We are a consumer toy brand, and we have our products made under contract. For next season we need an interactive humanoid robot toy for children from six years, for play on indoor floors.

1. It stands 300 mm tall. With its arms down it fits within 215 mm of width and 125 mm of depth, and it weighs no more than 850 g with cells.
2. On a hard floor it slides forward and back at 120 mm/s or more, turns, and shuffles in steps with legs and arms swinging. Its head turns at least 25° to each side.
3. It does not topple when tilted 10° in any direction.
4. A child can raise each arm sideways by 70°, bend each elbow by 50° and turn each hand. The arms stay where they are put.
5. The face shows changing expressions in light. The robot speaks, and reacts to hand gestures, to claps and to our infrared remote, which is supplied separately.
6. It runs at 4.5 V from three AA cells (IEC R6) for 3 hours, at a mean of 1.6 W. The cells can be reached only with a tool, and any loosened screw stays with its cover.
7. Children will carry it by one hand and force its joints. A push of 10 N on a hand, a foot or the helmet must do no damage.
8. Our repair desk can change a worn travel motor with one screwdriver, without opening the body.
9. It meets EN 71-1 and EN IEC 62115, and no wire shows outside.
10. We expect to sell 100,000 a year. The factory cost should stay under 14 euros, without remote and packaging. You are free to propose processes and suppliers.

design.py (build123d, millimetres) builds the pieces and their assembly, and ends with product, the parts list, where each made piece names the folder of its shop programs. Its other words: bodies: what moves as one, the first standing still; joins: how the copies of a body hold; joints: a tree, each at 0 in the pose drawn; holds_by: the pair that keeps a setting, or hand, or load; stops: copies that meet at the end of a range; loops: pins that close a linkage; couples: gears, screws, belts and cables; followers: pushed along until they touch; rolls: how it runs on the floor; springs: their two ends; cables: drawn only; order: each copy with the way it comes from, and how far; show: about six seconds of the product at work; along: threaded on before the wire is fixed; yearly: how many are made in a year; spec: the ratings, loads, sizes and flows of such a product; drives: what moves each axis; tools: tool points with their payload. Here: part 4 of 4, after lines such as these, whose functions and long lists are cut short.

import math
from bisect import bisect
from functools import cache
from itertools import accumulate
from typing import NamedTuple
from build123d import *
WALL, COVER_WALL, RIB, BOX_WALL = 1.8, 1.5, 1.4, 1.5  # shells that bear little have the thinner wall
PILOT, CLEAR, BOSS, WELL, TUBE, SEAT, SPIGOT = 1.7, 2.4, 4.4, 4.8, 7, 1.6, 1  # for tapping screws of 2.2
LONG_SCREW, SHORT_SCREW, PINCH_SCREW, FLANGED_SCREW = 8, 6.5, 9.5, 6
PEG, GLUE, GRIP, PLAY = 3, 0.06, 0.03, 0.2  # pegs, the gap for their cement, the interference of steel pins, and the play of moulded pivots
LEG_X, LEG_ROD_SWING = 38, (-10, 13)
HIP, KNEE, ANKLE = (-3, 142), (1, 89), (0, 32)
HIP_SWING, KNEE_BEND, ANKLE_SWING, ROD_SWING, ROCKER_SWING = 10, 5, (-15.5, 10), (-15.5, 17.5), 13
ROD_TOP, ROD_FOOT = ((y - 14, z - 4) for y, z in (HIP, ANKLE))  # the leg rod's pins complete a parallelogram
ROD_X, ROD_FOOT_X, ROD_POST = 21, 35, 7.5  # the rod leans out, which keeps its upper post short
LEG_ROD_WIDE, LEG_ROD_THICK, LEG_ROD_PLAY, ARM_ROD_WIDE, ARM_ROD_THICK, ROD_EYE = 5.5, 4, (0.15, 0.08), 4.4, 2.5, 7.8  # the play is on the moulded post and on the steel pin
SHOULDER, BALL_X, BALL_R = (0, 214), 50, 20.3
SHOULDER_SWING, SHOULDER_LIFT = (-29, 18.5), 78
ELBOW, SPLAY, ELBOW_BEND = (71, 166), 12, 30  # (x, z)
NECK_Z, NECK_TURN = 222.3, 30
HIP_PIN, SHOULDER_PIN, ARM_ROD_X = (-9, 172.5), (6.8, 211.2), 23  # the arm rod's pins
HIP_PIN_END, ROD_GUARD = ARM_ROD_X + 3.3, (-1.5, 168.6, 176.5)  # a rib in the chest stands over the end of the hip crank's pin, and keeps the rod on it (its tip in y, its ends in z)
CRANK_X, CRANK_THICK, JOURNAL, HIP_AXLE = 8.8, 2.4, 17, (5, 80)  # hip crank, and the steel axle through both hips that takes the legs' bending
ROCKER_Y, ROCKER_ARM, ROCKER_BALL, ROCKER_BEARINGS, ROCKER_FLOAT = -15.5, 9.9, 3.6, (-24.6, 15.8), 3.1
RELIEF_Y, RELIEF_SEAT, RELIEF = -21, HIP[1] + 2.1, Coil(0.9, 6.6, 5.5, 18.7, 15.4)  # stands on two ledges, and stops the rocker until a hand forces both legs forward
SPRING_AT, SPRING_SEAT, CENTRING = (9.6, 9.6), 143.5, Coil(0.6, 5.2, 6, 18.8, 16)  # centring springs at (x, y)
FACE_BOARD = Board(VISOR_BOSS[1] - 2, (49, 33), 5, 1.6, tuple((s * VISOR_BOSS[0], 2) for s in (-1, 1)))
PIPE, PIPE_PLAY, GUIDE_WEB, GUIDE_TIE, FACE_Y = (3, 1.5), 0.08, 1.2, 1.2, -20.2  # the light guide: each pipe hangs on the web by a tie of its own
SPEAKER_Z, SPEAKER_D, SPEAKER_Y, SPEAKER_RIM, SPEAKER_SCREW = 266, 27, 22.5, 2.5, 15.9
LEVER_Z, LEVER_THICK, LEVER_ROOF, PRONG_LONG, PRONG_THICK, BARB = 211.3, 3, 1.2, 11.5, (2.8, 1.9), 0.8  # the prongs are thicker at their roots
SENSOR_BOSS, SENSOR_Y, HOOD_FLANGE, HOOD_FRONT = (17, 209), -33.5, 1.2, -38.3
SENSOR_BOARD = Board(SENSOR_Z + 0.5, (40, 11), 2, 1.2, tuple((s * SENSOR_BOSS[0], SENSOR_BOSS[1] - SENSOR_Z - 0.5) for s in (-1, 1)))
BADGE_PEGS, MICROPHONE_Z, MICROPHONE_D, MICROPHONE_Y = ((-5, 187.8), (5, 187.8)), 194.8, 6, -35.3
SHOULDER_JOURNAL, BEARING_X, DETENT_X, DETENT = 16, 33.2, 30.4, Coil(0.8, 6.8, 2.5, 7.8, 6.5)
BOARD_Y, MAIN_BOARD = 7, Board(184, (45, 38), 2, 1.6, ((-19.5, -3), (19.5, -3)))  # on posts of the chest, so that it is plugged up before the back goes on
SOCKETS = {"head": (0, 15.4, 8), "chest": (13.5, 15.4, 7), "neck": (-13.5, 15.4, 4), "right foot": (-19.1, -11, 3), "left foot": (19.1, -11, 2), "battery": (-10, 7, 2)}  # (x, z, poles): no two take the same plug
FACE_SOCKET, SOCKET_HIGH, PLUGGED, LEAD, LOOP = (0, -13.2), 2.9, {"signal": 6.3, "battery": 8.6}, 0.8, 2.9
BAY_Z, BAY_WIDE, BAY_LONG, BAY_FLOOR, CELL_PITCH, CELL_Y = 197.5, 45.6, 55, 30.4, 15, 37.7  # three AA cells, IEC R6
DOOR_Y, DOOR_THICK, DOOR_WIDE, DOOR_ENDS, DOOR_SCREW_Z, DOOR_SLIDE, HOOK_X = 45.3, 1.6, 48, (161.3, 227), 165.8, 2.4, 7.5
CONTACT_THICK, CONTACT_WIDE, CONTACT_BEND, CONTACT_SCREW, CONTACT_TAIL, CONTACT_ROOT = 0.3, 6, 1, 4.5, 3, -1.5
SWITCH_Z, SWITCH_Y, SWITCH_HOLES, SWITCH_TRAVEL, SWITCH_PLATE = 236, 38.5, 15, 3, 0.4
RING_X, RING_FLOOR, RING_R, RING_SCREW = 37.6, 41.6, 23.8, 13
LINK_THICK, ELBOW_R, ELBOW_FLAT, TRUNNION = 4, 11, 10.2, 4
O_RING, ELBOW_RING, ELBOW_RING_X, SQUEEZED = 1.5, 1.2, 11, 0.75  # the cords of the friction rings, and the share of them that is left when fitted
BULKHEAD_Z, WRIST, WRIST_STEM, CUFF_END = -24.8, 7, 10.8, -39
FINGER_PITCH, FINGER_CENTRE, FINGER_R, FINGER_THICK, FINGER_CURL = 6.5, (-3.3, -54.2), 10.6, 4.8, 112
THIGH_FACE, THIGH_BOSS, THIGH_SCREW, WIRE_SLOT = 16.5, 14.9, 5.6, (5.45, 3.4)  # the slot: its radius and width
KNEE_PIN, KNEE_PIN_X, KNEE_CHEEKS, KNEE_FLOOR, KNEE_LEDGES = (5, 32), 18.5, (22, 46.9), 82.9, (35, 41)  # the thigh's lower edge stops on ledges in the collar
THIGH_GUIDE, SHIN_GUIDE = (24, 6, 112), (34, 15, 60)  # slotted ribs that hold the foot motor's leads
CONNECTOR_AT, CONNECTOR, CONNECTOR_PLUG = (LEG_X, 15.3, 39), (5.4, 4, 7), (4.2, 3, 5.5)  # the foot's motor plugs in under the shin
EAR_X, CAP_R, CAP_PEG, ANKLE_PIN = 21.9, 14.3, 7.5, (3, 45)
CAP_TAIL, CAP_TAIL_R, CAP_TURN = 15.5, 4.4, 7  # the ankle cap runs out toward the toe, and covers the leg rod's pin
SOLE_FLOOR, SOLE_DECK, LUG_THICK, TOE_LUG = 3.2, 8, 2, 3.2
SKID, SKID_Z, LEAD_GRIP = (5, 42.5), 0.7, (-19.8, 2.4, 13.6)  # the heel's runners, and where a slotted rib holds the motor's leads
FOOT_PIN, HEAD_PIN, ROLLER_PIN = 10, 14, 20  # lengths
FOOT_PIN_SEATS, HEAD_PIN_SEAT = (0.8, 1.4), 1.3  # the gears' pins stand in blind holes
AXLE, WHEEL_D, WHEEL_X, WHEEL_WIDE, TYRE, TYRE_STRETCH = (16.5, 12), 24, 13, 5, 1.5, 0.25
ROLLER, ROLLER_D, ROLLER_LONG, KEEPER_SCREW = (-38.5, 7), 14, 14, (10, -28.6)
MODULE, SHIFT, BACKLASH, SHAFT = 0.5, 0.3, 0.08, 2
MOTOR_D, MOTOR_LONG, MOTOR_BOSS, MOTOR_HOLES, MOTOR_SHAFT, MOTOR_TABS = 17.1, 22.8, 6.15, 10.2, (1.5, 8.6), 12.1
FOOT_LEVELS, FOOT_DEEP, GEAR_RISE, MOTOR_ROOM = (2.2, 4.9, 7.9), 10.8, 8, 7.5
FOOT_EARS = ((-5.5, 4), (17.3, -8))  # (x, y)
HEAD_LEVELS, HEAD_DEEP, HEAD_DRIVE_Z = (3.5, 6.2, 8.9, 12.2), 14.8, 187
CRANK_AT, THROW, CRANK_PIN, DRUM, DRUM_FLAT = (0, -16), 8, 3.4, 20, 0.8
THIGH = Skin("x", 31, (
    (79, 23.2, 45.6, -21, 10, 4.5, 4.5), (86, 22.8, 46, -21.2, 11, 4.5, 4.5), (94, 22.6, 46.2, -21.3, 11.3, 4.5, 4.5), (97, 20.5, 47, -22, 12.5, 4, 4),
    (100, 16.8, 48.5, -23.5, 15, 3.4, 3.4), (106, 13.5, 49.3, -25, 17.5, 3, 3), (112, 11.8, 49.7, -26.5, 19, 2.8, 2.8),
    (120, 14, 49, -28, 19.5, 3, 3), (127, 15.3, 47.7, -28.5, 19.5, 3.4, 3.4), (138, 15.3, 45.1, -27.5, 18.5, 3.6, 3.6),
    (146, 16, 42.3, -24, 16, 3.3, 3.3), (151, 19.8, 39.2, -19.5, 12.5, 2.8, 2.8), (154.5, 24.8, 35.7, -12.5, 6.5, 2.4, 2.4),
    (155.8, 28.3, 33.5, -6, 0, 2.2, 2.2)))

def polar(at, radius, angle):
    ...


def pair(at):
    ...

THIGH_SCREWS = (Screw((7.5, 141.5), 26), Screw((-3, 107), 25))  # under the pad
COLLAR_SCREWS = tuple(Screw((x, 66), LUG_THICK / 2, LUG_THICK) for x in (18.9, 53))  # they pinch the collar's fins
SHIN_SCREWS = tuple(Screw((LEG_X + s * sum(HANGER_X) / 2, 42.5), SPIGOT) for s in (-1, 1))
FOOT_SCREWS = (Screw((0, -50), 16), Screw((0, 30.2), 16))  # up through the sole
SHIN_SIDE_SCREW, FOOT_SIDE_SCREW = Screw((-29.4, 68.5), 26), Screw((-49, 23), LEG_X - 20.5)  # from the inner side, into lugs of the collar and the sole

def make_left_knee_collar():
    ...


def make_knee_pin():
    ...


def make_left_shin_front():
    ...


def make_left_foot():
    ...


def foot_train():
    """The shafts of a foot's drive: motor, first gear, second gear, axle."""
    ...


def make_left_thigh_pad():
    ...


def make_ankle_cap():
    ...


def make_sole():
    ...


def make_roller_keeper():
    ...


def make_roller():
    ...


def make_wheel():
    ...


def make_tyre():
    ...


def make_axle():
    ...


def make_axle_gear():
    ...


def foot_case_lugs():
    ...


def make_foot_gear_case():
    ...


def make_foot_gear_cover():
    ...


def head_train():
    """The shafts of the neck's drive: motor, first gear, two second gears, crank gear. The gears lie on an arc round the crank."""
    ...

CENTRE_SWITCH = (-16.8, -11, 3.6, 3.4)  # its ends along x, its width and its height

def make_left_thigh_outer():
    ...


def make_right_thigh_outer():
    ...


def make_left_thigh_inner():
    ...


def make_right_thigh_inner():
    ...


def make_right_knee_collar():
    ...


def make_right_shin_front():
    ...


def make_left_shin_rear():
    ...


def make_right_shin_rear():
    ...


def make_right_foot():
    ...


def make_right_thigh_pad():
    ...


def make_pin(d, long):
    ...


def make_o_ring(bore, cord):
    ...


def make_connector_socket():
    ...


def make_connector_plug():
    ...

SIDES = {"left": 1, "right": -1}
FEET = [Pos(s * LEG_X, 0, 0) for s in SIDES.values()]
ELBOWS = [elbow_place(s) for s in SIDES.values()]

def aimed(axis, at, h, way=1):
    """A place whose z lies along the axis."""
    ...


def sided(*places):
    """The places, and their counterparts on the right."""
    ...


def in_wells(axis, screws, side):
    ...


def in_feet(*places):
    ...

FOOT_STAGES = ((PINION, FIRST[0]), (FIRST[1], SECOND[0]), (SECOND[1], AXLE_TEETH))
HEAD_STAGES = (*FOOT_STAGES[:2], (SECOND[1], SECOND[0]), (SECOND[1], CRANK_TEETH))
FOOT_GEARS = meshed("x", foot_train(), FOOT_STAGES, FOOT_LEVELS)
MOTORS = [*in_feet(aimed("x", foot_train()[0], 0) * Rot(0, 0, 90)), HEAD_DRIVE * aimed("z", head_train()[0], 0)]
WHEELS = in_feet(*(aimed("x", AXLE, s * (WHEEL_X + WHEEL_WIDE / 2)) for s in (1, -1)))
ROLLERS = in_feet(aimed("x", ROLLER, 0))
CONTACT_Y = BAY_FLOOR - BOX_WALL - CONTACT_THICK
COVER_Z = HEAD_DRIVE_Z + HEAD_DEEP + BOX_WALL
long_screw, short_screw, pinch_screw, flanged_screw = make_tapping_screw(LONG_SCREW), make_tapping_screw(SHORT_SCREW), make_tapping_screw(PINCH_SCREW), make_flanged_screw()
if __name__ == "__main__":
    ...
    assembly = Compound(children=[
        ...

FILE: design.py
        *[place * flanged_screw for place in sided(aimed("x", ROD_TOP, ROD_X + LEG_ROD_THICK + PLAY))],  # Leg rod screw
        Location() * make_left_thigh_inner(),  # Left thigh inner-1
        Location() * make_left_thigh_outer(),  # Left thigh outer-1
        Location() * make_right_thigh_inner(),  # Right thigh inner-1
        Location() * make_right_thigh_outer(),  # Right thigh outer-1
        *[place * long_screw for place in sided(*in_wells("x", THIGH_SCREWS, 1))],  # Thigh screw
        Location() * make_left_thigh_pad(),  # Left thigh pad-1
        Location() * make_right_thigh_pad(),  # Right thigh pad-1
        *[place * make_o_ring(KNEE_PIN[0], O_RING) for place in sided(*(aimed("x", KNEE, x + s * 0.6 * O_RING) for x, s in zip(KNEE_CHEEKS, (1, -1))))],  # Knee ring
        Location() * make_left_knee_collar(),  # Left knee collar-1
        Location() * make_right_knee_collar(),  # Right knee collar-1
        *[place * make_knee_pin() for place in sided(aimed("x", KNEE, KNEE_PIN_X))],  # Knee pin
        Location() * make_left_shin_front(),  # Left shin front-1
        Location() * make_left_shin_rear(),  # Left shin rear-1
        Location() * make_right_shin_front(),  # Right shin front-1
        Location() * make_right_shin_rear(),  # Right shin rear-1
        *[place * pinch_screw for place in sided(*in_wells("y", COLLAR_SCREWS, 1))],  # Collar screw
        *[place * long_screw for place in sided(*in_wells("y", SHIN_SCREWS, 1))],  # Shin screw
        *[place * short_screw for place in sided(*in_wells("x", [SHIN_SIDE_SCREW], -1))],  # Shin side screw
        *[place * make_connector_socket() for place in sided(Pos(CONNECTOR_AT))],  # Ankle socket
        *[place * make_connector_plug() for place in sided(Pos(CONNECTOR_AT))],  # Ankle plug

        Location() * make_left_foot(),  # Left foot-1
        Location() * make_right_foot(),  # Right foot-1
        *[place * long_screw for place in in_feet(*in_wells("z", FOOT_SCREWS, -1))],  # Foot screw
        *[place * short_screw for place in sided(*in_wells("x", [FOOT_SIDE_SCREW], -1))],  # Foot side screw
        *[place * make_pin(*ANKLE_PIN) for place in in_feet(aimed("x", ANKLE, -ANKLE_PIN[1] / 2))],  # Ankle pin
        *[place * make_pin(*ANKLE_PIN) for place in in_feet(aimed("x", ROD_FOOT, -ANKLE_PIN[1] / 2))],  # Leg rod pin
        *[place * make_ankle_cap() for place in sided(aimed("x", ANKLE, LEG_X + EAR_X + WALL) * Rot(0, 0, CAP_TURN))],  # Outer ankle cap
        *[place * make_ankle_cap() for place in sided(aimed("x", ANKLE, LEG_X - EAR_X - WALL, -1) * Rot(0, 0, -CAP_TURN))],  # Inner ankle cap
        *[foot * make_sole() for foot in FEET],  # Sole
        *[place * make_roller() for place in ROLLERS],  # Roller
        *[place * Pos(0, 0, -ROLLER_PIN / 2) * make_pin(SHAFT, ROLLER_PIN) for place in ROLLERS],  # Roller pin
        *[place * make_roller_keeper() for place in in_feet(Pos(0, 0, SOLE_DECK))],  # Roller keeper
        *[place * short_screw for place in in_feet(*(aimed("z", at, SOLE_DECK + SEAT) for at in pair(KEEPER_SCREW)))],  # Keeper screw
        *[foot * make_foot_gear_case() for foot in FEET],  # Foot gear case
        *[foot * make_foot_gear_cover() for foot in FEET],  # Foot gear cover
        *[place * long_screw for place in in_feet(*(aimed("x", at, FOOT_DEEP + BOX_WALL) for at in foot_case_lugs()))],  # Foot cover screw
        *[place * short_screw for place in in_feet(*(aimed("z", at, SOLE_DECK + SEAT) for at in FOOT_EARS))],  # Foot drive screw
        *[place * make_pin(SHAFT, FOOT_PIN) for place in in_feet(*(aimed("x", at, seat) for at, seat in zip(foot_train()[1:], FOOT_PIN_SEATS)))],  # Foot gear pin
        *[place * make_axle_gear() for place in in_feet(FOOT_GEARS[3])],  # Axle gear
        *[place * make_axle() for place in in_feet(aimed("x", AXLE, 0))],  # Axle
        *[place * make_wheel() for place in WHEELS],  # Wheel
        *[place * make_tyre() for place in WHEELS],  # Tyre
    ])


# ---------------------------------------------------------------- product
WHITE, BLUE, RED, GREY, BLACK, NATURAL = (f"{colour} plastic" for colour in ("#e9e9ea", "#0b5cc4", "#d81e26", "#4b5058", "#141416", "#f2eee0"))
POM = "acetal (POM)"
X, Y, Z = Vector(1, 0, 0), Vector(0, 1, 0), Vector(0, 0, 1)
MOTOR_RATED, MOTOR_STALL, MOTOR_RPM, MESH_YIELD = 0.00048, 0.00235, 3700, 0.88  # N m
STRAIGHT, BENT = ({f"{side} knee": bend for side in SIDES} for bend in (0, KNEE_BEND))  # the knees are set by hand, and it walks at either setting


def made(material, finish, *names, **words):
    return {name: {"folder": name.lower().replace(" ", "_"), "material": material, "finish": finish, **words} for name in names}


def bought(what, *names, **words):
    return {name: {"bought": what, **words} for name in names}


def handed(*names):
    return [f"{side} {name}" for name in names for side in ("Left", "Right")]


def halves(name, words):
    return [f"{name} {word}" for word in words.split()]


def copies(name, count=1, lot=0):
    """The names of the lot-th count copies."""
    return [f"{name}-{lot * count + k + 1}" for k in range(count)]


def hinge(name, on, at, axis, limits=None, moves=None, **words):
    return {"name": name, "type": "hinge", "on": on, "moves": moves or name, "at": list(at), "axis": list(axis), **({"range": limits} if limits else {}), **words}


def put(names, way=None, travel=25, **words):
    return {"put": [names] if isinstance(names, str) else names, **({"from": list(way), "travel": travel} if way else {}), **words}


def group(name, *steps):
    return {"group": name, "steps": list(steps)}


class Train(NamedTuple):
    """A motor and its gears: the bodies and the gears on them from the motor on, and the number of the motor."""

    bodies: list
    gears: list
    stages: tuple
    lot: int


FOOT_TRAINS = [Train([f"{side} {name}" for name in ("rotor", "first gear", "second gear", "wheels")],
                     [f"{name}-{lot + 1}" for name in ("Pinion", "First gear", "Second gear", "Axle gear")], FOOT_STAGES, lot) for lot, side in enumerate(SIDES)]
NECK_TRAIN = Train([f"neck {name}" for name in ("rotor", "first gear", "second gear", "third gear", "crank")],
                   ["Pinion-3", "First gear-3", "Second gear-3", "Second gear-4", "Crank gear-1"], HEAD_STAGES, 2)
TRAINS = [*FOOT_TRAINS, NECK_TRAIN]


def drive(train):
    ratio = math.prod(large / small for small, large in train.stages)
    gain = ratio * MESH_YIELD ** len(train.stages)
    return {"joint": train.bodies[-1], "by": [f"Motor-{train.lot + 1}", f"Motor rotor-{train.lot + 1}"],
            "rated": round(MOTOR_RATED * gain, 4), "peak": round(MOTOR_STALL * gain, 4), "speed": round(6 * MOTOR_RPM / ratio)}

def gearbox(train, name, lot, way, pins, last):
    """The steps that build a gearbox in its case; last is what brings its last gear."""
    pinion, *gears, _ = train.gears
    return [put(copies(f"{name} gear case", 1, lot)), put([f"Motor-{train.lot + 1}", f"Motor rotor-{train.lot + 1}"], -way), put(copies("Motor screw", 2, train.lot), way),
            put(pinion, way), put(copies(f"{name} gear pin", pins, lot), way), *(put(gear, way) for gear in gears), put(last, way, 45),
            put(copies(f"{name} gear cover", 1, lot), way), put(copies(f"{name} cover screw", 2, lot), way)]


def limbs(side):
    """The bodies, joints, joins and order of one side's arm and leg."""
    s, lot, hand = SIDES[side], list(SIDES).index(side), side.capitalize()
    own, one = lambda name: f"{hand} {name}-1", lambda name: f"{name}-{lot + 1}"
    some = lambda name, count: copies(name, count, lot)
    of = lambda name: f"{side} {name}"
    at = lambda x, place: [s * x, *place]
    out, arm, train = s * X, Plane(ELBOWS[lot]), FOOT_TRAINS[lot]
    wheels, tyres = some("Wheel", 2), some("Tyre", 2)
    bodies = {
        of("thigh"): [*map(own, ("hip crank", "thigh inner", "thigh outer", "thigh pad")), *some("Hip screw", 2), *some("Thigh screw", 2), *some("Knee ring", 2)],
        of("shin"): [*map(own, ("knee collar", "shin front", "shin rear")), *map(one, ("Knee pin", "Shin side screw", "Ankle socket", "Ankle plug")), *some("Collar screw", 2), *some("Shin screw", 2)],
        of("foot"): [own("foot"), *map(one, ("Ankle pin", "Leg rod pin", "Outer ankle cap", "Inner ankle cap", "Sole", "Foot side screw", "Roller pin", "Roller keeper", "Foot gear case", "Foot gear cover", "Motor")),
                     *(copy for name in ("Foot screw", "Keeper screw", "Foot cover screw", "Foot drive screw", "Foot gear pin", "Motor screw") for copy in some(name, 2))],
        of("leg rod"): [one("Leg rod")], of("roller"): [one("Roller")], of("arm rod"): [one("Arm rod")],
        of("rotor"): [one("Motor rotor"), one("Pinion")], of("first gear"): [one("First gear")], of("second gear"): [one("Second gear")],
        of("wheels"): [one("Axle"), one("Axle gear"), *wheels, *tyres],
        of("shoulder"): [own("shoulder ring"), *some("Ring screw", 2), *map(one, ("Shoulder crank", "Detent spring", "Detent screw", "Arm rod screw", "Shoulder ball front", "Shoulder ball rear",
                                                                                   "Shoulder ball screw", "Friction ring"))],
        of("upper arm"): [one("Elbow link"), *some("Elbow ring", 2), own("upper arm front"), own("upper arm rear"), *some("Upper arm screw", 2)],
        of("forearm"): [one("Forearm front"), one("Forearm rear"), one("Cuff"), *some("Forearm screw", 2)],
        of("hand"): [own("hand front"), own("hand rear"), *map(one, ("Hand screw", "Fingers", "Thumb", "Wrist ring"))]}
    joints = [
        hinge(of("hip"), "torso", at(THIGH_FACE, HIP), X, [-HIP_SWING, HIP_SWING], of("thigh"), after=STRAIGHT),
        hinge(of("knee"), of("thigh"), at(THIGH.mid, KNEE), X, [0, KNEE_BEND], of("shin"), holds_by=[some("Knee ring", 2)[0], one("Knee pin")]),
        hinge(of("ankle"), of("shin"), at(LEG_X, ANKLE), X, list(ANKLE_SWING), of("foot")),
        hinge(of("leg rod"), "torso", at(ROD_X, ROD_TOP), X, list(LEG_ROD_SWING)),
        hinge(of("roller"), of("foot"), at(LEG_X, ROLLER), X),
        *(hinge(name, of("foot"), at(LEG_X, shaft), X) for name, shaft in zip(train.bodies, foot_train())),
        hinge(of("arm rod"), of("thigh"), at(ARM_ROD_X, HIP_PIN), X, list(ROD_SWING), after=STRAIGHT),
        # the range is the rod's; a hand clicks the ring further, all round on its detent at 100 mN m
        hinge(of("shoulder swing"), "torso", at(RING_X, SHOULDER), X, list(SHOULDER_SWING), of("shoulder"), after=STRAIGHT),
        hinge(of("shoulder lift"), of("shoulder"), at(BALL_X, SHOULDER), -s * Y, [0, SHOULDER_LIFT], of("upper arm"), holds_by=[one("Friction ring"), one("Elbow link")]),
        hinge(of("elbow"), of("upper arm"), arm.origin, arm.x_dir, [-ELBOW_BEND, ELBOW_BEND], of("forearm"), holds_by=[some("Elbow ring", 2)[0], one("Forearm rear")]),
        hinge(of("wrist"), of("forearm"), arm.origin + BULKHEAD_Z * arm.z_dir, arm.z_dir, None, of("hand"), holds_by=[one("Wrist ring"), one("Forearm rear")])]
    stops = [*({"joint": of("hip"), "at": end, "between": [own("thigh inner"), own("pelvis")]} for end in (-HIP_SWING, HIP_SWING)),
             *({"joint": of("knee"), "at": end, "between": [own("knee collar"), own("thigh outer")]} for end in (0, KNEE_BEND)),
             *({"joint": of("ankle"), "at": end, "between": met} for end, met in zip(ANKLE_SWING, ([one("Leg rod pin"), own("shin front")], [own("foot"), own("shin rear")])))]
    loops = [{"between": [of("leg rod"), of("foot")], "at": at(ROD_FOOT_X, ROD_FOOT), "axis": list(X)},
             {"between": [of("arm rod"), of("shoulder")], "at": at(ARM_ROD_X, SHOULDER_PIN), "axis": list(X)}]
    glued = ((one("Outer ankle cap"), own("foot")), (one("Inner ankle cap"), own("foot")), (one("Ankle socket"), own("shin rear")), (one("Thumb"), own("hand front")), (own("ear pod"), "Helmet front-1"))
    pressed = (*((hub, one("Axle")) for hub in (one("Axle gear"), *wheels)), *zip(tyres, wheels), *((pin, one("Foot gear case")) for pin in some("Foot gear pin", 2)),
               (one("Knee pin"), own("knee collar")))
    # the tyres are stretched on, and the gears' pins are also shut in by the cover
    joins = [*([a, b, "glue"] for a, b in glued), *([a, b, "press"] for a, b in pressed), [own("thigh pad"), own("thigh outer"), "snap"]]
    springs = [{"copy": one("Centring spring"), "from": [of("thigh"), at(SPRING_AT[0], (SPRING_AT[1], SPRING_SEAT))], "to": ["torso", at(SPRING_AT[0], (SPRING_AT[1], SPRING_SEAT + CENTRING.fitted))]},
               {"copy": one("Detent spring"), "from": [of("shoulder"), at(DETENT_X, SHOULDER)], "to": [of("shoulder"), at(DETENT_X + DETENT.fitted, SHOULDER)]}]
    order = [
        group(of("axle"), put(one("Axle")), put(one("Axle gear"), X)),
        group(of("drive"), *gearbox(train, "Foot", lot, X, 2, "@" + of("axle")), put(wheels[0], X), put(tyres[0], X), put(wheels[1], -X), put(tyres[1], -X)),
        group(of("roller"), put(one("Roller pin")), put(one("Roller"), X)),
        group(of("sole"), put(one("Sole")), put("@" + of("roller"), Z, 35), put(one("Roller keeper"), Z), put(some("Keeper screw", 2), Z, 30),
              put("@" + of("drive"), Z, 35), put(some("Foot drive screw", 2), Z, 30)),
        group(of("calf"), put(own("shin rear")), put(one("Ankle socket"), -Y, 30)),
        group(of("leg"), put(own("pelvis")), put(own("hip crank"), -out, 35), put(own("thigh inner"), out, 40), put(some("Hip screw", 2), out),
              put(one("Leg rod"), out), put(one("Leg rod screw"), out), put(own("thigh outer"), out, 30), put(some("Thigh screw", 2), out, 35),
              *(put(ring, way, 12) for ring, way in zip(some("Knee ring", 2), (-out, out))), put(own("knee collar"), -Z, 80), put(one("Knee pin"), -out, 50),
              put("@" + of("calf"), Y, 45), put(own("shin front"), -Y, 55), put([*some("Collar screw", 2), *some("Shin screw", 2)], Y, 40), put(one("Shin side screw"), -out),
              put(own("foot"), -Z, 35), put([one("Ankle pin"), one("Leg rod pin")], out, 60), put(one("Outer ankle cap"), out), put(one("Inner ankle cap"), -out),
              put(one("Ankle plug"), -Z, 40), put("@" + of("sole"), -Z, 35), put(some("Foot screw", 2), -Z), put(one("Foot side screw"), -out)),
        group(of("hand"), put(own("hand front")), put(one("Fingers"), arm.y_dir, 30), put(own("hand rear"), arm.y_dir), put(one("Hand screw"), arm.y_dir),
              put(one("Thumb"), -arm.y_dir), put(one("Wrist ring"), arm.z_dir), put(one("Cuff"), arm.z_dir)),
        group(of("link"), put(one("Elbow link")), *(put(ring, way * arm.x_dir, 12) for ring, way in zip(some("Elbow ring", 2), (1, -1)))),
        group(of("forearm"), put(one("Forearm front")), put(["@" + of("hand")], arm.y_dir, 40), put("@" + of("link"), arm.y_dir, 45),
              put(one("Forearm rear"), arm.y_dir, 35), put(some("Forearm screw", 2), arm.y_dir, 35)),
        group(of("arm"), put("@" + of("forearm")), put(one("Friction ring"), -Y), put(one("Shoulder ball front"), -Y, 35), put(one("Shoulder ball rear"), Y, 35), put(one("Shoulder ball screw"), Y, 35),
              put(own("upper arm front"), -Y, 50), put(own("upper arm rear"), Y, 30), put(some("Upper arm screw", 2), Y), put(own("shoulder ring"), -out), put(some("Ring screw", 2), -out),
              put(one("Shoulder crank"), -out), put(one("Detent spring"), -out), put(one("Detent screw"), -out), put(one("Arm rod"), -out), put(one("Arm rod screw"), -out))]
    return {"bodies": bodies, "joints": joints, "stops": stops, "loops": loops, "joins": joins, "springs": springs, "order": order}


def cable(colour, *runs, d=LEAD):
    """A lead through runs (body, point, point, ...); at each point it heads from the one before to the one after."""
    stops = [(name, Vector(point)) for name, *points in runs for point in points]
    ways = [(b[1] - a[1]).normalized() for a, b in zip(stops, stops[1:])]
    through = [[name, [round(v, 2) for v in point], [round(v, 3) for v in (a + b).normalized()]] for (name, point), a, b in zip(stops, (ways[0], *ways), (*ways, ways[-1]))]
    return {"d": d, "finish": f"{colour} plastic", "through": through}


def half_turn(centre, start):
    """The points of a lead's clockwise U."""
    return [polar(centre, LOOP, start - 45 * k) for k in range(5)]


def plugged(name, pole):
    """The last points of a lead that comes over the main board's upper edge into its plug; the pole counts from the plug's middle."""
    (x, z, _), back = SOCKETS[name], BOARD_Y + MAIN_BOARD.thick + PLUGGED["signal"]
    z += MAIN_BOARD.z + 0.4
    return [(x + pole, y, z + rise) for y, rise in ((9, 2 * LOOP), *half_turn((back + 1.4, LOOP), 90), (back, 0))]


def tab(lot, pole):
    return (MOTORS[lot] * Pos(0, pole * MOTOR_TABS / 2, -MOTOR_LONG - 2)).position


def leg_lead(side, pole):
    """From the side of the main board, through the hip's journal and the guides in thigh and shin, to the socket over the ankle."""
    s, (x, z, _), (socket_x, socket_y, socket_z) = SIDES[side], SOCKETS[f"{side} foot"], CONNECTOR_AT
    edge, y, z, slot = abs(x) + 4.3, BOARD_Y + MAIN_BOARD.thick + 1.6, MAIN_BOARD.z + z, HIP[0] + WIRE_SLOT[0]
    stacked = lambda *points: [(s * x, y, z + pole / 2) for x, y, z in points]
    behind = lambda *points: [(s * x, y + pole / 2, z) for x, y, z in points]
    beside = lambda *points: [(s * x + pole / 2, y, z) for x, y, z in points]
    through = lambda x, y, z: [(x, y, z + 2), (x, y, z - 2)]
    return cable("red" if pole > 0 else "black",
                 ("torso", *stacked((edge, y, z), *((*at, z) for at in half_turn((edge + 1.4, y - LOOP), 90)), (13, 4.6, 170)), *behind((5, 4.2, 166), (3, 3.6, 160), (4.6, 3, 149)), *stacked((8.4, slot, HIP[1] + 0.3))),
                 (f"{side} thigh", *stacked((13, slot, HIP[1]), (THIGH_FACE + 2.5, slot, HIP[1] - 0.2)), *behind((23.5, 2.6, 136.5), (24.2, 4.4, 124), *through(*THIGH_GUIDE)), *beside((29.5, 6, 98), (31, 6.2, 87))),
                 (f"{side} shin", *beside((31.5, 7, 76), (SHIN_GUIDE[0], SHIN_GUIDE[1] - 1.5, SHIN_GUIDE[2] + 6), *through(*SHIN_GUIDE), (SHIN_GUIDE[0] + 0.4, socket_y, SHIN_GUIDE[2] - 5), (socket_x, socket_y, socket_z + CONNECTOR[2] + 2.5), (socket_x, socket_y, socket_z + CONNECTOR[2]))))


def foot_lead(side, pole):
    """From the plug under the shin, in a loop that lets the foot come off, through the sole's grip to the motor."""
    s, lot, (x, y, z) = SIDES[side], list(SIDES).index(side), CONNECTOR_AT
    foot = lambda *points: [(s * LEG_X + x, y, z + pole / 2) for x, y, z in points]
    end, z = tab(lot, pole), z + CONNECTOR[2] / 2 - CONNECTOR_PLUG[2]
    return cable("red" if pole > 0 else "black", (f"{side} shin", (s * x + pole / 2, y, z), (s * x + pole / 2, y, z - 2.5)),
                 (f"{side} foot", *((s * LEG_X + x + pole / 2, y, z) for x, y, z in ((-3.5, 18, 29), (-6.5, 23, 24), (-7.5, 21.5, 18))),
                  *foot((-8, 15, 16.6), (-8.6, 8, 16), (-11.5, 3.2, 14.6), *((LEAD_GRIP[0] + x, *LEAD_GRIP[1:]) for x in (3.5, 1, -1.4)),
                        *([(-24, 1.6, 13.7), (-25.7, -1.8, 13.8)] if end.Y > foot_train()[0][0] else [(-24.4, 1.7, 13.4), (-28, -3.5, 12.8), (-28.8, -14, 13)])), end))


def leads(pole):
    """The plus (1) or minus (-1) leads of the motors, microphone, centre switch and speaker."""
    colour, end, rear = "red" if pole > 0 else "black", tab(2, pole), CENTRE_SWITCH[0]
    beside = lambda *points: [(x + pole / 2, y, z) for x, y, z in points]
    under = [(-2.5, end.Y + 0.6, 163.1), (-7.5, -1.5, 163.6)] if pole > 0 else [(-2.5, end.Y + 0.6, 163.1), (-6.2, -10.5, 163.1), (-7.2, -4, 163), (-9, 1.5, 164.4)]
    return [*(lead(side, pole) for side in SIDES for lead in (leg_lead, foot_lead)),
            cable(colour, ("torso", end, *under, *beside((-8.6, 4.6, 169), (-11, 4.6, 186), (-12.3, 4.8, 201.5)), *plugged("neck", 1 + pole / 2))),
            cable(colour, ("torso", (rear, CRANK_AT[1] - pole, COVER_Z + 2.6), *beside((-20.4, -11.5, 206), (-18.4, -3, 206.2)), *plugged("neck", -1 + pole / 2))),
            cable(colour, ("torso", (pole * 1.2, MICROPHONE_Y + 3.1, MICROPHONE_Z - 1), *((x, y, z + pole / 2) for x, y, z in ((8, -31.8, 195), (18, -31, 197), (24, -26, 200.5))), *beside((23.5, -18, 205.5), (19, -8, 207.5), (16.4, 1, 207.6)), *plugged("chest", 2.5 + pole / 2))),
            cable(colour, ("head", (2 * pole, SPEAKER_Y - SPEAKER_RIM, SPEAKER_Z - 10), *beside((0, 13, 251), (0, 4, 238), (0, 1.2, 224), (0, 1.2, 210))),
                  ("torso", *beside((0.4, 2.2, 206.8), (1.8, 5, 206.4)), *plugged("head", 3 + pole / 2)))]


def ribbon_cores(k):
    """The k-th cores from the middle of the ribbons to the face and the sensors."""
    beside = lambda *points: [(x + k * LEAD, y, z) for x, y, z in points]
    return [cable("grey", ("head", (FACE_SOCKET[0] + k, FACE_Y + FACE_BOARD.thick + SOCKET_HIGH, FACE_BOARD.z + FACE_SOCKET[1]), *beside((0, -9, 248), (0, -3, 238), (0, -1, 224), (0, -1, 209))),
                  ("torso", *beside((0, 0.2, 206), (-0.4, 3.5, 205.1)), *plugged("head", k - 1.5))),
            cable("grey", ("torso", (k, SENSOR_Y + 3.9, SENSOR_BOARD.z + 4.5), *beside((3, -27.5, 217), (10, -21, 218.2), (15, -10, 217), (13, 1, 209)), *plugged("chest", k - 1)))]


def battery_leads():
    """They run to one plug, with a loop in the backpack that lets the lid lie beside it."""
    (low, high), foot = (BAY_Z - e * (BAY_LONG / 2 + CONTACT_SCREW + 2.4) for e in (1, -1)), CONTACT_Y - 0.4
    (x, z, _), back = SOCKETS["battery"], BOARD_Y + MAIN_BOARD.thick + PLUGGED["battery"]
    z += MAIN_BOARD.z - 0.5
    loop = lambda pole: [(17 + pole * 0.6, 27, 196 + pole * 0.6), (19 + pole * 0.7, 27, 187), (11, 27, 182 - pole * 0.7), (x + 7, 27, z - 3 - pole * 0.7), (x + pole * 0.6 + 1.5, 24.5, z - 0.6 - pole * 0.5), (x + pole, back + 3, z), (x + pole, back, z)]
    return [cable("black", ("torso", (-CELL_PITCH - 2.3, foot, low + 0.6), (-20, 27.3, 172), (-21, 27.2, 192), (-12, 27.2, 202), (7, 27, 201), *loop(-1)), d=1),
            cable("red", ("torso", (CELL_PITCH - 2.3, foot, high), (10, 28.2, 233.8), (6.5, 30, 235.2), (3.3, SWITCH_Y - 6.8, SWITCH_Z - 0.6)), d=1),
            cable("red", ("torso", (0, SWITCH_Y - 6.8, SWITCH_Z - 0.9), (4.6, 30.5, 232), (6.5, 27.6, 226), (6, 27, 212), (10, 27, 203), *loop(1)), d=1)]


LIMBS = [limbs(side) for side in SIDES]
both = lambda key: [entry for limb in LIMBS for entry in limb[key]]
NECK = (0, 0, NECK_Z)
ROCKER_RATIO = (HIP[0] - ROCKER_Y) / ROCKER_ARM

product = {
    "name": "Motion Bot toy humanoid robot",
    "yearly": 100000,
    "pieces": {
        **made("ABS", WHITE, "Chest", "Back", "Backpack", "Backpack lid", "Battery door", "Helmet front", "Helmet back", *halves("Shoulder ball", "front rear"), *halves("Forearm", "front rear"),
               *handed(*halves("upper arm", "front rear"), *halves("hand", "front rear"), *halves("shin", "front rear"), "foot"), "Screw retainer"),
        **made("ABS", BLUE, *handed("pelvis", "shoulder ring", *halves("thigh", "inner outer"), "knee collar")),
        **made("ABS", RED, "Badge", "Cuff"),
        **made("ABS", GREY, *handed("thigh pad")),
        **made("ABS", BLACK, "Sensor hood", "LED mask", "Elbow link", "Fingers", "Thumb", "Sole", "Roller keeper", "Spring plate", "Wheel", *handed("ear pod")),
        **made(POM, BLACK, *halves("Foot gear", "case cover")),
        **made("PA6", BLACK, *halves("Neck gear", "case cover")),
        **made("ABS", RED, "Outer ankle cap", folder="ankle_cap"),
        **made("ABS", WHITE, "Inner ankle cap", folder="ankle_cap"),
        **made(POM, NATURAL, "First gear", "Second gear", "Axle gear", "Crank gear", "Neck lever", "Shoulder crank", "Arm rod", "Leg rod", "Rocker", "Roller", *handed("hip crank")),
        **made("PC", "#08090c clear plastic", "Visor"),
        **made("PC", "#9df2ec translucent plastic", "Light guide"),
        **made("TPE", "black rubber", "Tyre"),
        **made("cold-heading steel C10C", "nickel", "Axle", "Knee pin"),
        **made("spring steel", "steel", "Centring spring", "Rocker spring", "Detent spring"),
        **made("phosphor bronze", "nickel", "End contact", "Bridge contact", flexible=True),
        **made("FR4", "green", "Main board", "Face board", "Sensor board"),
        **bought(f"TAPPING 2.2x{LONG_SCREW}", *(f"{name} screw" for name in ("Torso", "Lid", "Helmet", "Neck cover", "Neck drive", "Shoulder ball", "Forearm",
                                                                            "Pelvis", "Spring plate", "Hip", "Thigh", "Shin", "Foot", "Foot cover"))),
        **bought(f"TAPPING 2.2x{PINCH_SCREW}", *(f"{name} screw" for name in ("Face board", "Upper arm", "Hand", "Collar"))),
        **bought(f"TAPPING 2.2x{SHORT_SCREW}", *(f"{name} screw" for name in ("Sensor board", "Main board", "Backpack", "Contact", "Door", "Switch", "Mask", "Ring",
                                                                             "Shin side", "Foot side", "Keeper", "Foot drive"))),
        **bought(f"washer-head tapping screw 2.2 x {FLANGED_SCREW}", "Speaker screw", "Detent screw", "Arm rod screw", "Leg rod screw", finish="zinc steel", material="steel", grams=0.4,
                 threads=[{"male": True, "d": 2.2, "pitch": -1, "from": [0, 0, 0], "to": [0, 0, -FLANGED_SCREW]}]),
        **bought("ISO7045 M2x4", "Motor screw"),  # set with thread lock
        **bought(f"ISO2338 {SHAFT}x{FOOT_PIN}", "Foot gear pin"),
        **bought(f"ISO2338 {SHAFT}x{HEAD_PIN}", "Neck gear pin"),
        **bought(f"ISO2338 {SHAFT}x{ROLLER_PIN}", "Roller pin"),
        **bought("ISO2338 {}x{}".format(*ANKLE_PIN), "Ankle pin", "Leg rod pin"),
        **bought("ISO2338 {}x{}".format(*HIP_AXLE), "Hip axle"),
        **bought(f"ORING {TUBE}x{O_RING}", "Friction ring", "Wrist ring"),
        **bought(f"ORING {KNEE_PIN[0]}x{O_RING}", "Knee ring"),
        **bought(f"ORING {TRUNNION}x{ELBOW_RING}", "Elbow ring"),
        **bought("CELL AA", "Cell", grams=23),
        **bought("brushed DC motor 17 x 23, 3.5 V 0.41 A, with suppression capacitor", "Motor", finish="zinc steel", material="steel", grams=17.6,
                 threads=[{"male": False, "d": 2, "pitch": 0.4, "from": [x, 0, 0], "to": [x, 0, -3.2]} for x, _ in pair((MOTOR_HOLES / 2, 0))]),
        **bought("brushed DC motor 17 x 23, 3.5 V 0.41 A, with suppression capacitor", "Motor rotor", finish="steel", material="steel", grams=0.4),
        **bought("motor pinion, module 0.5, 9 teeth", "Pinion", finish="brass", material="brass", grams=0.4),  # ordered with its profile shifted by SHIFT
        **bought("speaker 27 mm, 16 ohm 0.5 W", "Speaker", finish="zinc steel", material="steel", grams=6),
        **bought("electret microphone 6 x 2.7", "Microphone", finish="aluminium", material="aluminium", grams=0.2),
        **bought("wire-to-wire connector, 2 poles, 1 A, keyed", "Ankle socket", "Ankle plug", finish=NATURAL, material="PA6", grams=0.1),
        **bought("slide switch 6 V 2 A", "Power switch", finish="zinc steel", material="steel", grams=0.9),
        **bought("slide switch 6 V 2 A", "Switch slider", finish=BLACK, material=POM, grams=0.2),
        **bought("detector switch 5 V 10 mA", "Centre switch", finish=BLACK, material="PA6", grams=0.15),
        **bought("detector switch 5 V 10 mA", "Switch plunger", finish=NATURAL, material=POM, grams=0.01)},
    "bodies": {
        "torso": ["Chest-1"],
        "head": [*(f"{name}-1" for name in ("Helmet front", "Helmet back", "Visor", "LED mask", "Light guide", "Face board", "Speaker", "Neck lever", *handed("ear pod"))),
                 *copies("Helmet screw", 4), *copies("Mask screw", 2), *copies("Face board screw", 2), *copies("Speaker screw", 2)],
        **{name: [gear] for name, gear in zip(NECK_TRAIN.bodies, NECK_TRAIN.gears)}, "neck rotor": ["Motor rotor-3", "Pinion-3"],
        "rocker": ["Rocker-1"], "slider": ["Switch slider-1"], "plunger": ["Switch plunger-1"],
        **LIMBS[0]["bodies"], **LIMBS[1]["bodies"], "right thigh": [*LIMBS[1]["bodies"]["right thigh"], "Hip axle-1"]},
    # the neck lever's prongs grip the flats of both halves of the helmet, and their barbs hook behind the back one
    "joins": [*both("joins"), ["Badge-1", "Chest-1", "glue"], ["Microphone-1", "Chest-1", "glue"], ["Centre switch-1", "Neck gear cover-1", "glue"], ["Screw retainer-1", "Battery door-1", "glue"],
              *(["Neck lever-1", f"{half}-1", "snap"] for half in halves("Helmet", "front back")), *([pin, "Neck gear case-1", "press"] for pin in copies("Neck gear pin", 3)),
              *([pinion, rotor, "press"] for pinion, rotor in zip(copies("Pinion", 3), copies("Motor rotor", 3)))],
    "joints": [
        hinge("neck", "torso", NECK, Z, [-NECK_TURN, NECK_TURN], "head"),  # the range is the crank's; a hand turns the head in its lever as far as NECK_STOP
        *(hinge(name, "torso", (*shaft, HEAD_DRIVE_Z), Z) for name, shaft in zip(NECK_TRAIN.bodies, head_train())),
        hinge("rocker", "torso", (0, ROCKER_Y, HIP[1]), Y, [-ROCKER_SWING, ROCKER_SWING]),  # when both legs are forced one way, it also floats against the springs until the hips stop
        {"name": "power", "type": "slide", "on": "torso", "moves": "slider", "at": [0, SWITCH_Y, SWITCH_Z], "axis": list(X), "range": [-SWITCH_TRAVEL, 0], "holds_by": ["Switch slider-1", "Power switch-1"]},
        {"name": "plunger", "type": "slide", "on": "torso", "moves": "plunger", "at": [CENTRE_SWITCH[1], CRANK_AT[1], COVER_Z], "axis": list(X), "range": [-1.2, 0]},
        *both("joints")],
    "stops": both("stops"),
    "loops": [{"between": ["head", "neck crank"], "type": "slot", "at": [0, CRANK_AT[1] - THROW, LEVER_Z + LEVER_THICK / 2], "axis": list(Z), "along": list(Y)}, *both("loops")],
    "couples": [*({"follows": train.bodies[k], "drive": train.bodies[k + 1], "ratio": -large / small, "between": train.gears[k:k + 2]}
                  for train in TRAINS for k, (small, large) in reversed(list(enumerate(train.stages)))),
                {"follows": "rocker", "drive": "left hip", "ratio": ROCKER_RATIO, "between": ["Rocker-1", "Left hip crank-1"]},
                {"follows": "right hip", "drive": "rocker", "ratio": -1 / ROCKER_RATIO, "between": ["Right hip crank-1", "Rocker-1"]}],
    "followers": [{"joint": "plunger", "between": ["Switch plunger-1", "Crank gear-1"], "toward": 1}],
    "rolls": {"along": [0, -1, 0], "wheels": [entry for lot, side in enumerate(SIDES) for entry in ([f"{side} wheels", *copies("Tyre", 2, lot)], [f"{side} roller", *copies("Roller", 1, lot)])]},
    # the rocker's spring stands on the pelvis's ledges, and the rocker takes only the 10 N that the centring springs put on it
    "springs": [*both("springs"), {"copy": "Rocker spring-1", "from": ["rocker", [0, RELIEF_Y, RELIEF_SEAT]], "to": ["torso", [0, RELIEF_Y, RELIEF_SEAT + RELIEF.fitted]]}],
    # at the motors' 3.5 V, to which the controller pulses the cells' voltage down; it ramps the feet up and down over 0.3 s, and brakes the standing one
    "drives": [drive(train) for train in TRAINS],
    "tools": [{"on": f"Fingers-{lot + 1}", "at": list((elbow * Pos(FINGER_CENTRE[0] * s, 0, FINGER_CENTRE[1] - FINGER_R)).position), "payload_kg": 0}
              for lot, (elbow, s) in enumerate(zip(ELBOWS, SIDES.values()))],  # the fingers are rigid, and carry nothing
    # Rails: VBAT, 4.5 V from three AA cells through the power switch and a 2 A resettable fuse, 1.7 A at most, and measured by U1; +3V3, 250 mA, from U3.
    # Feet: the two bridges of U4 on VBAT, which limit each motor to 0.45 A; U1 reads their shunts, and stops a motor that has stalled for a second. Pairs through the hip journals, with a plug at each ankle.
    # Neck, 0.53 A at stall: the bridge U5, both ways; U1 stops it if the centre switch does not answer in 2.5 s. Speaker, 0.4 W: the amplifier U6, by a pair through the neck.
    # Face LEDs, 35 mA, a row at a time: two shift registers on the face board, VBAT, by a five-core ribbon through the neck. Infrared emitters and receiver: +3V3, by a five-core ribbon.
    # Microphone: Q2 and an analogue input of U1. Centre switch: a digital input of U1. The power switch is the stop: it cuts the drives. The remote control is a unit of its own
    "cables": [
        *battery_leads(), *leads(1), *leads(-1), *(core for k in range(-2, 3) for core in ribbon_cores(k))],
    "order": [
        *both("order"),
        group("neck drive", *gearbox(NECK_TRAIN, "Neck", 0, Z, 3, "Crank gear-1"), put(["Centre switch-1", "Switch plunger-1"], Z)),
        group("helmet back", put("Helmet back-1"), put("Speaker-1", -Y, 45), put(copies("Speaker screw", 2), -Y, 45)),
        group("helmet", put("Helmet front-1"), put("Visor-1", -Y), put("LED mask-1", Y, 45), put(copies("Mask screw", 2), Y, 35), put("Light guide-1", Y, 45),
              put("Face board-1", Y, 30), put(copies("Face board screw", 2), Y, 35),
              put("@helmet back", Y), put(copies("Helmet screw", 4), Y, 55), put("Left ear pod-1", X), put("Right ear pod-1", -X)),
        group("head", put("@helmet"), put("Neck lever-1", -Y, 50)),
        group("chest", put("Chest-1"), put("Badge-1", -Y), put("Microphone-1", Y, 40), put("Sensor hood-1", Y, 45), put("Sensor board-1", Y, 40), put(copies("Sensor board screw", 2), Y, 45)),
        group("lid", put("Backpack lid-1"), put([*copies("End contact", 2), *copies("Bridge contact", 2)], -Y), put(copies("Contact screw", 4), -Y),
              put(["Power switch-1", "Switch slider-1"], -Y), put(copies("Switch screw", 2), -Y)),
        put("@right leg"), put("Hip axle-1", X, 60), put("Rocker-1", X, 45), put("@left leg", X, 60), put("Pelvis screw-1", X, 75), put("Left thigh pad-1", X), put("Right thigh pad-1", -X),
        put(["Rocker spring-1", *copies("Centring spring", 2)], Z, 40), put("Spring plate-1", Z), put(copies("Spring plate screw", 4), Z),
        *(put(f"@{side} arm", path=[[s * (HIP_PIN_END - ARM_ROD_X + 0.1), 0, 0], [0, 0, 4], [s * 60, 0, 0]]) for side, s in SIDES.items()),
        put("@chest", -Y, 80), put("@neck drive", path=[[0, 3, 0], [0, 0, 4], [0, 10.5, 0], [-2.3, 0, 2.3], [0, 60, 0]]), put(copies("Neck drive screw", 2), Y, 55),
        put("@head", Y, 85), put("Main board-1", path=[[0, 2, 0], [0, 0, 5.6], [0, 30, 0]]), put(copies("Main board screw", 2), Y),
        put("Back-1", Y, 50), put(copies("Torso screw", 4), Y, 60), put("Backpack-1", Y), put(copies("Backpack screw", 3), Y), put("@lid", Y), put(copies("Lid screw", 4), Y),
        put(copies("Cell", 3), Y), put("Battery door-1", path=[[0, 0, -DOOR_SLIDE], [0, 15, 0]]), put("Door screw-1", Y), put("Screw retainer-1", Y)],
    "show": [
        {"light": True, "seconds": 0.3},
        {"move": {**STRAIGHT, "roll": 40, "left hip": -HIP_SWING, "neck crank": 120}, "seconds": 0.9},
        {"move": {**STRAIGHT, "roll": 110, "left hip": HIP_SWING, "neck crank": -120}, "seconds": 1.5},
        {"move": {**STRAIGHT, "roll": 150, "left hip": 0, "neck crank": 0}, "seconds": 0.9},
        {"move": {**BENT, "left shoulder lift": 50, "right shoulder lift": 50, "left elbow": -ELBOW_BEND, "right elbow": -ELBOW_BEND, "left wrist": 80, "right wrist": -80, "left hip": 0}, "seconds": 0.9},
        {"move": {**BENT, "roll": 190, "left hip": -HIP_SWING / 3}, "seconds": 0.7},  # with bent knees a full stride rocks it 3 degrees from side to side
        {"move": {**BENT, "roll": 260, "left hip": HIP_SWING / 3}, "seconds": 1},
        {"move": {**STRAIGHT, "roll": 300, "left shoulder lift": 0, "right shoulder lift": 0, "left elbow": 0, "right elbow": 0, "left wrist": 0, "right wrist": 0, "left hip": 0}, "seconds": 0.9}],
    "spec": {"size": [192, 112, 300], "grams": 650, "volts": 4.5, "watts": 1.6, "run_hours": 3, "use": "toy"},
}
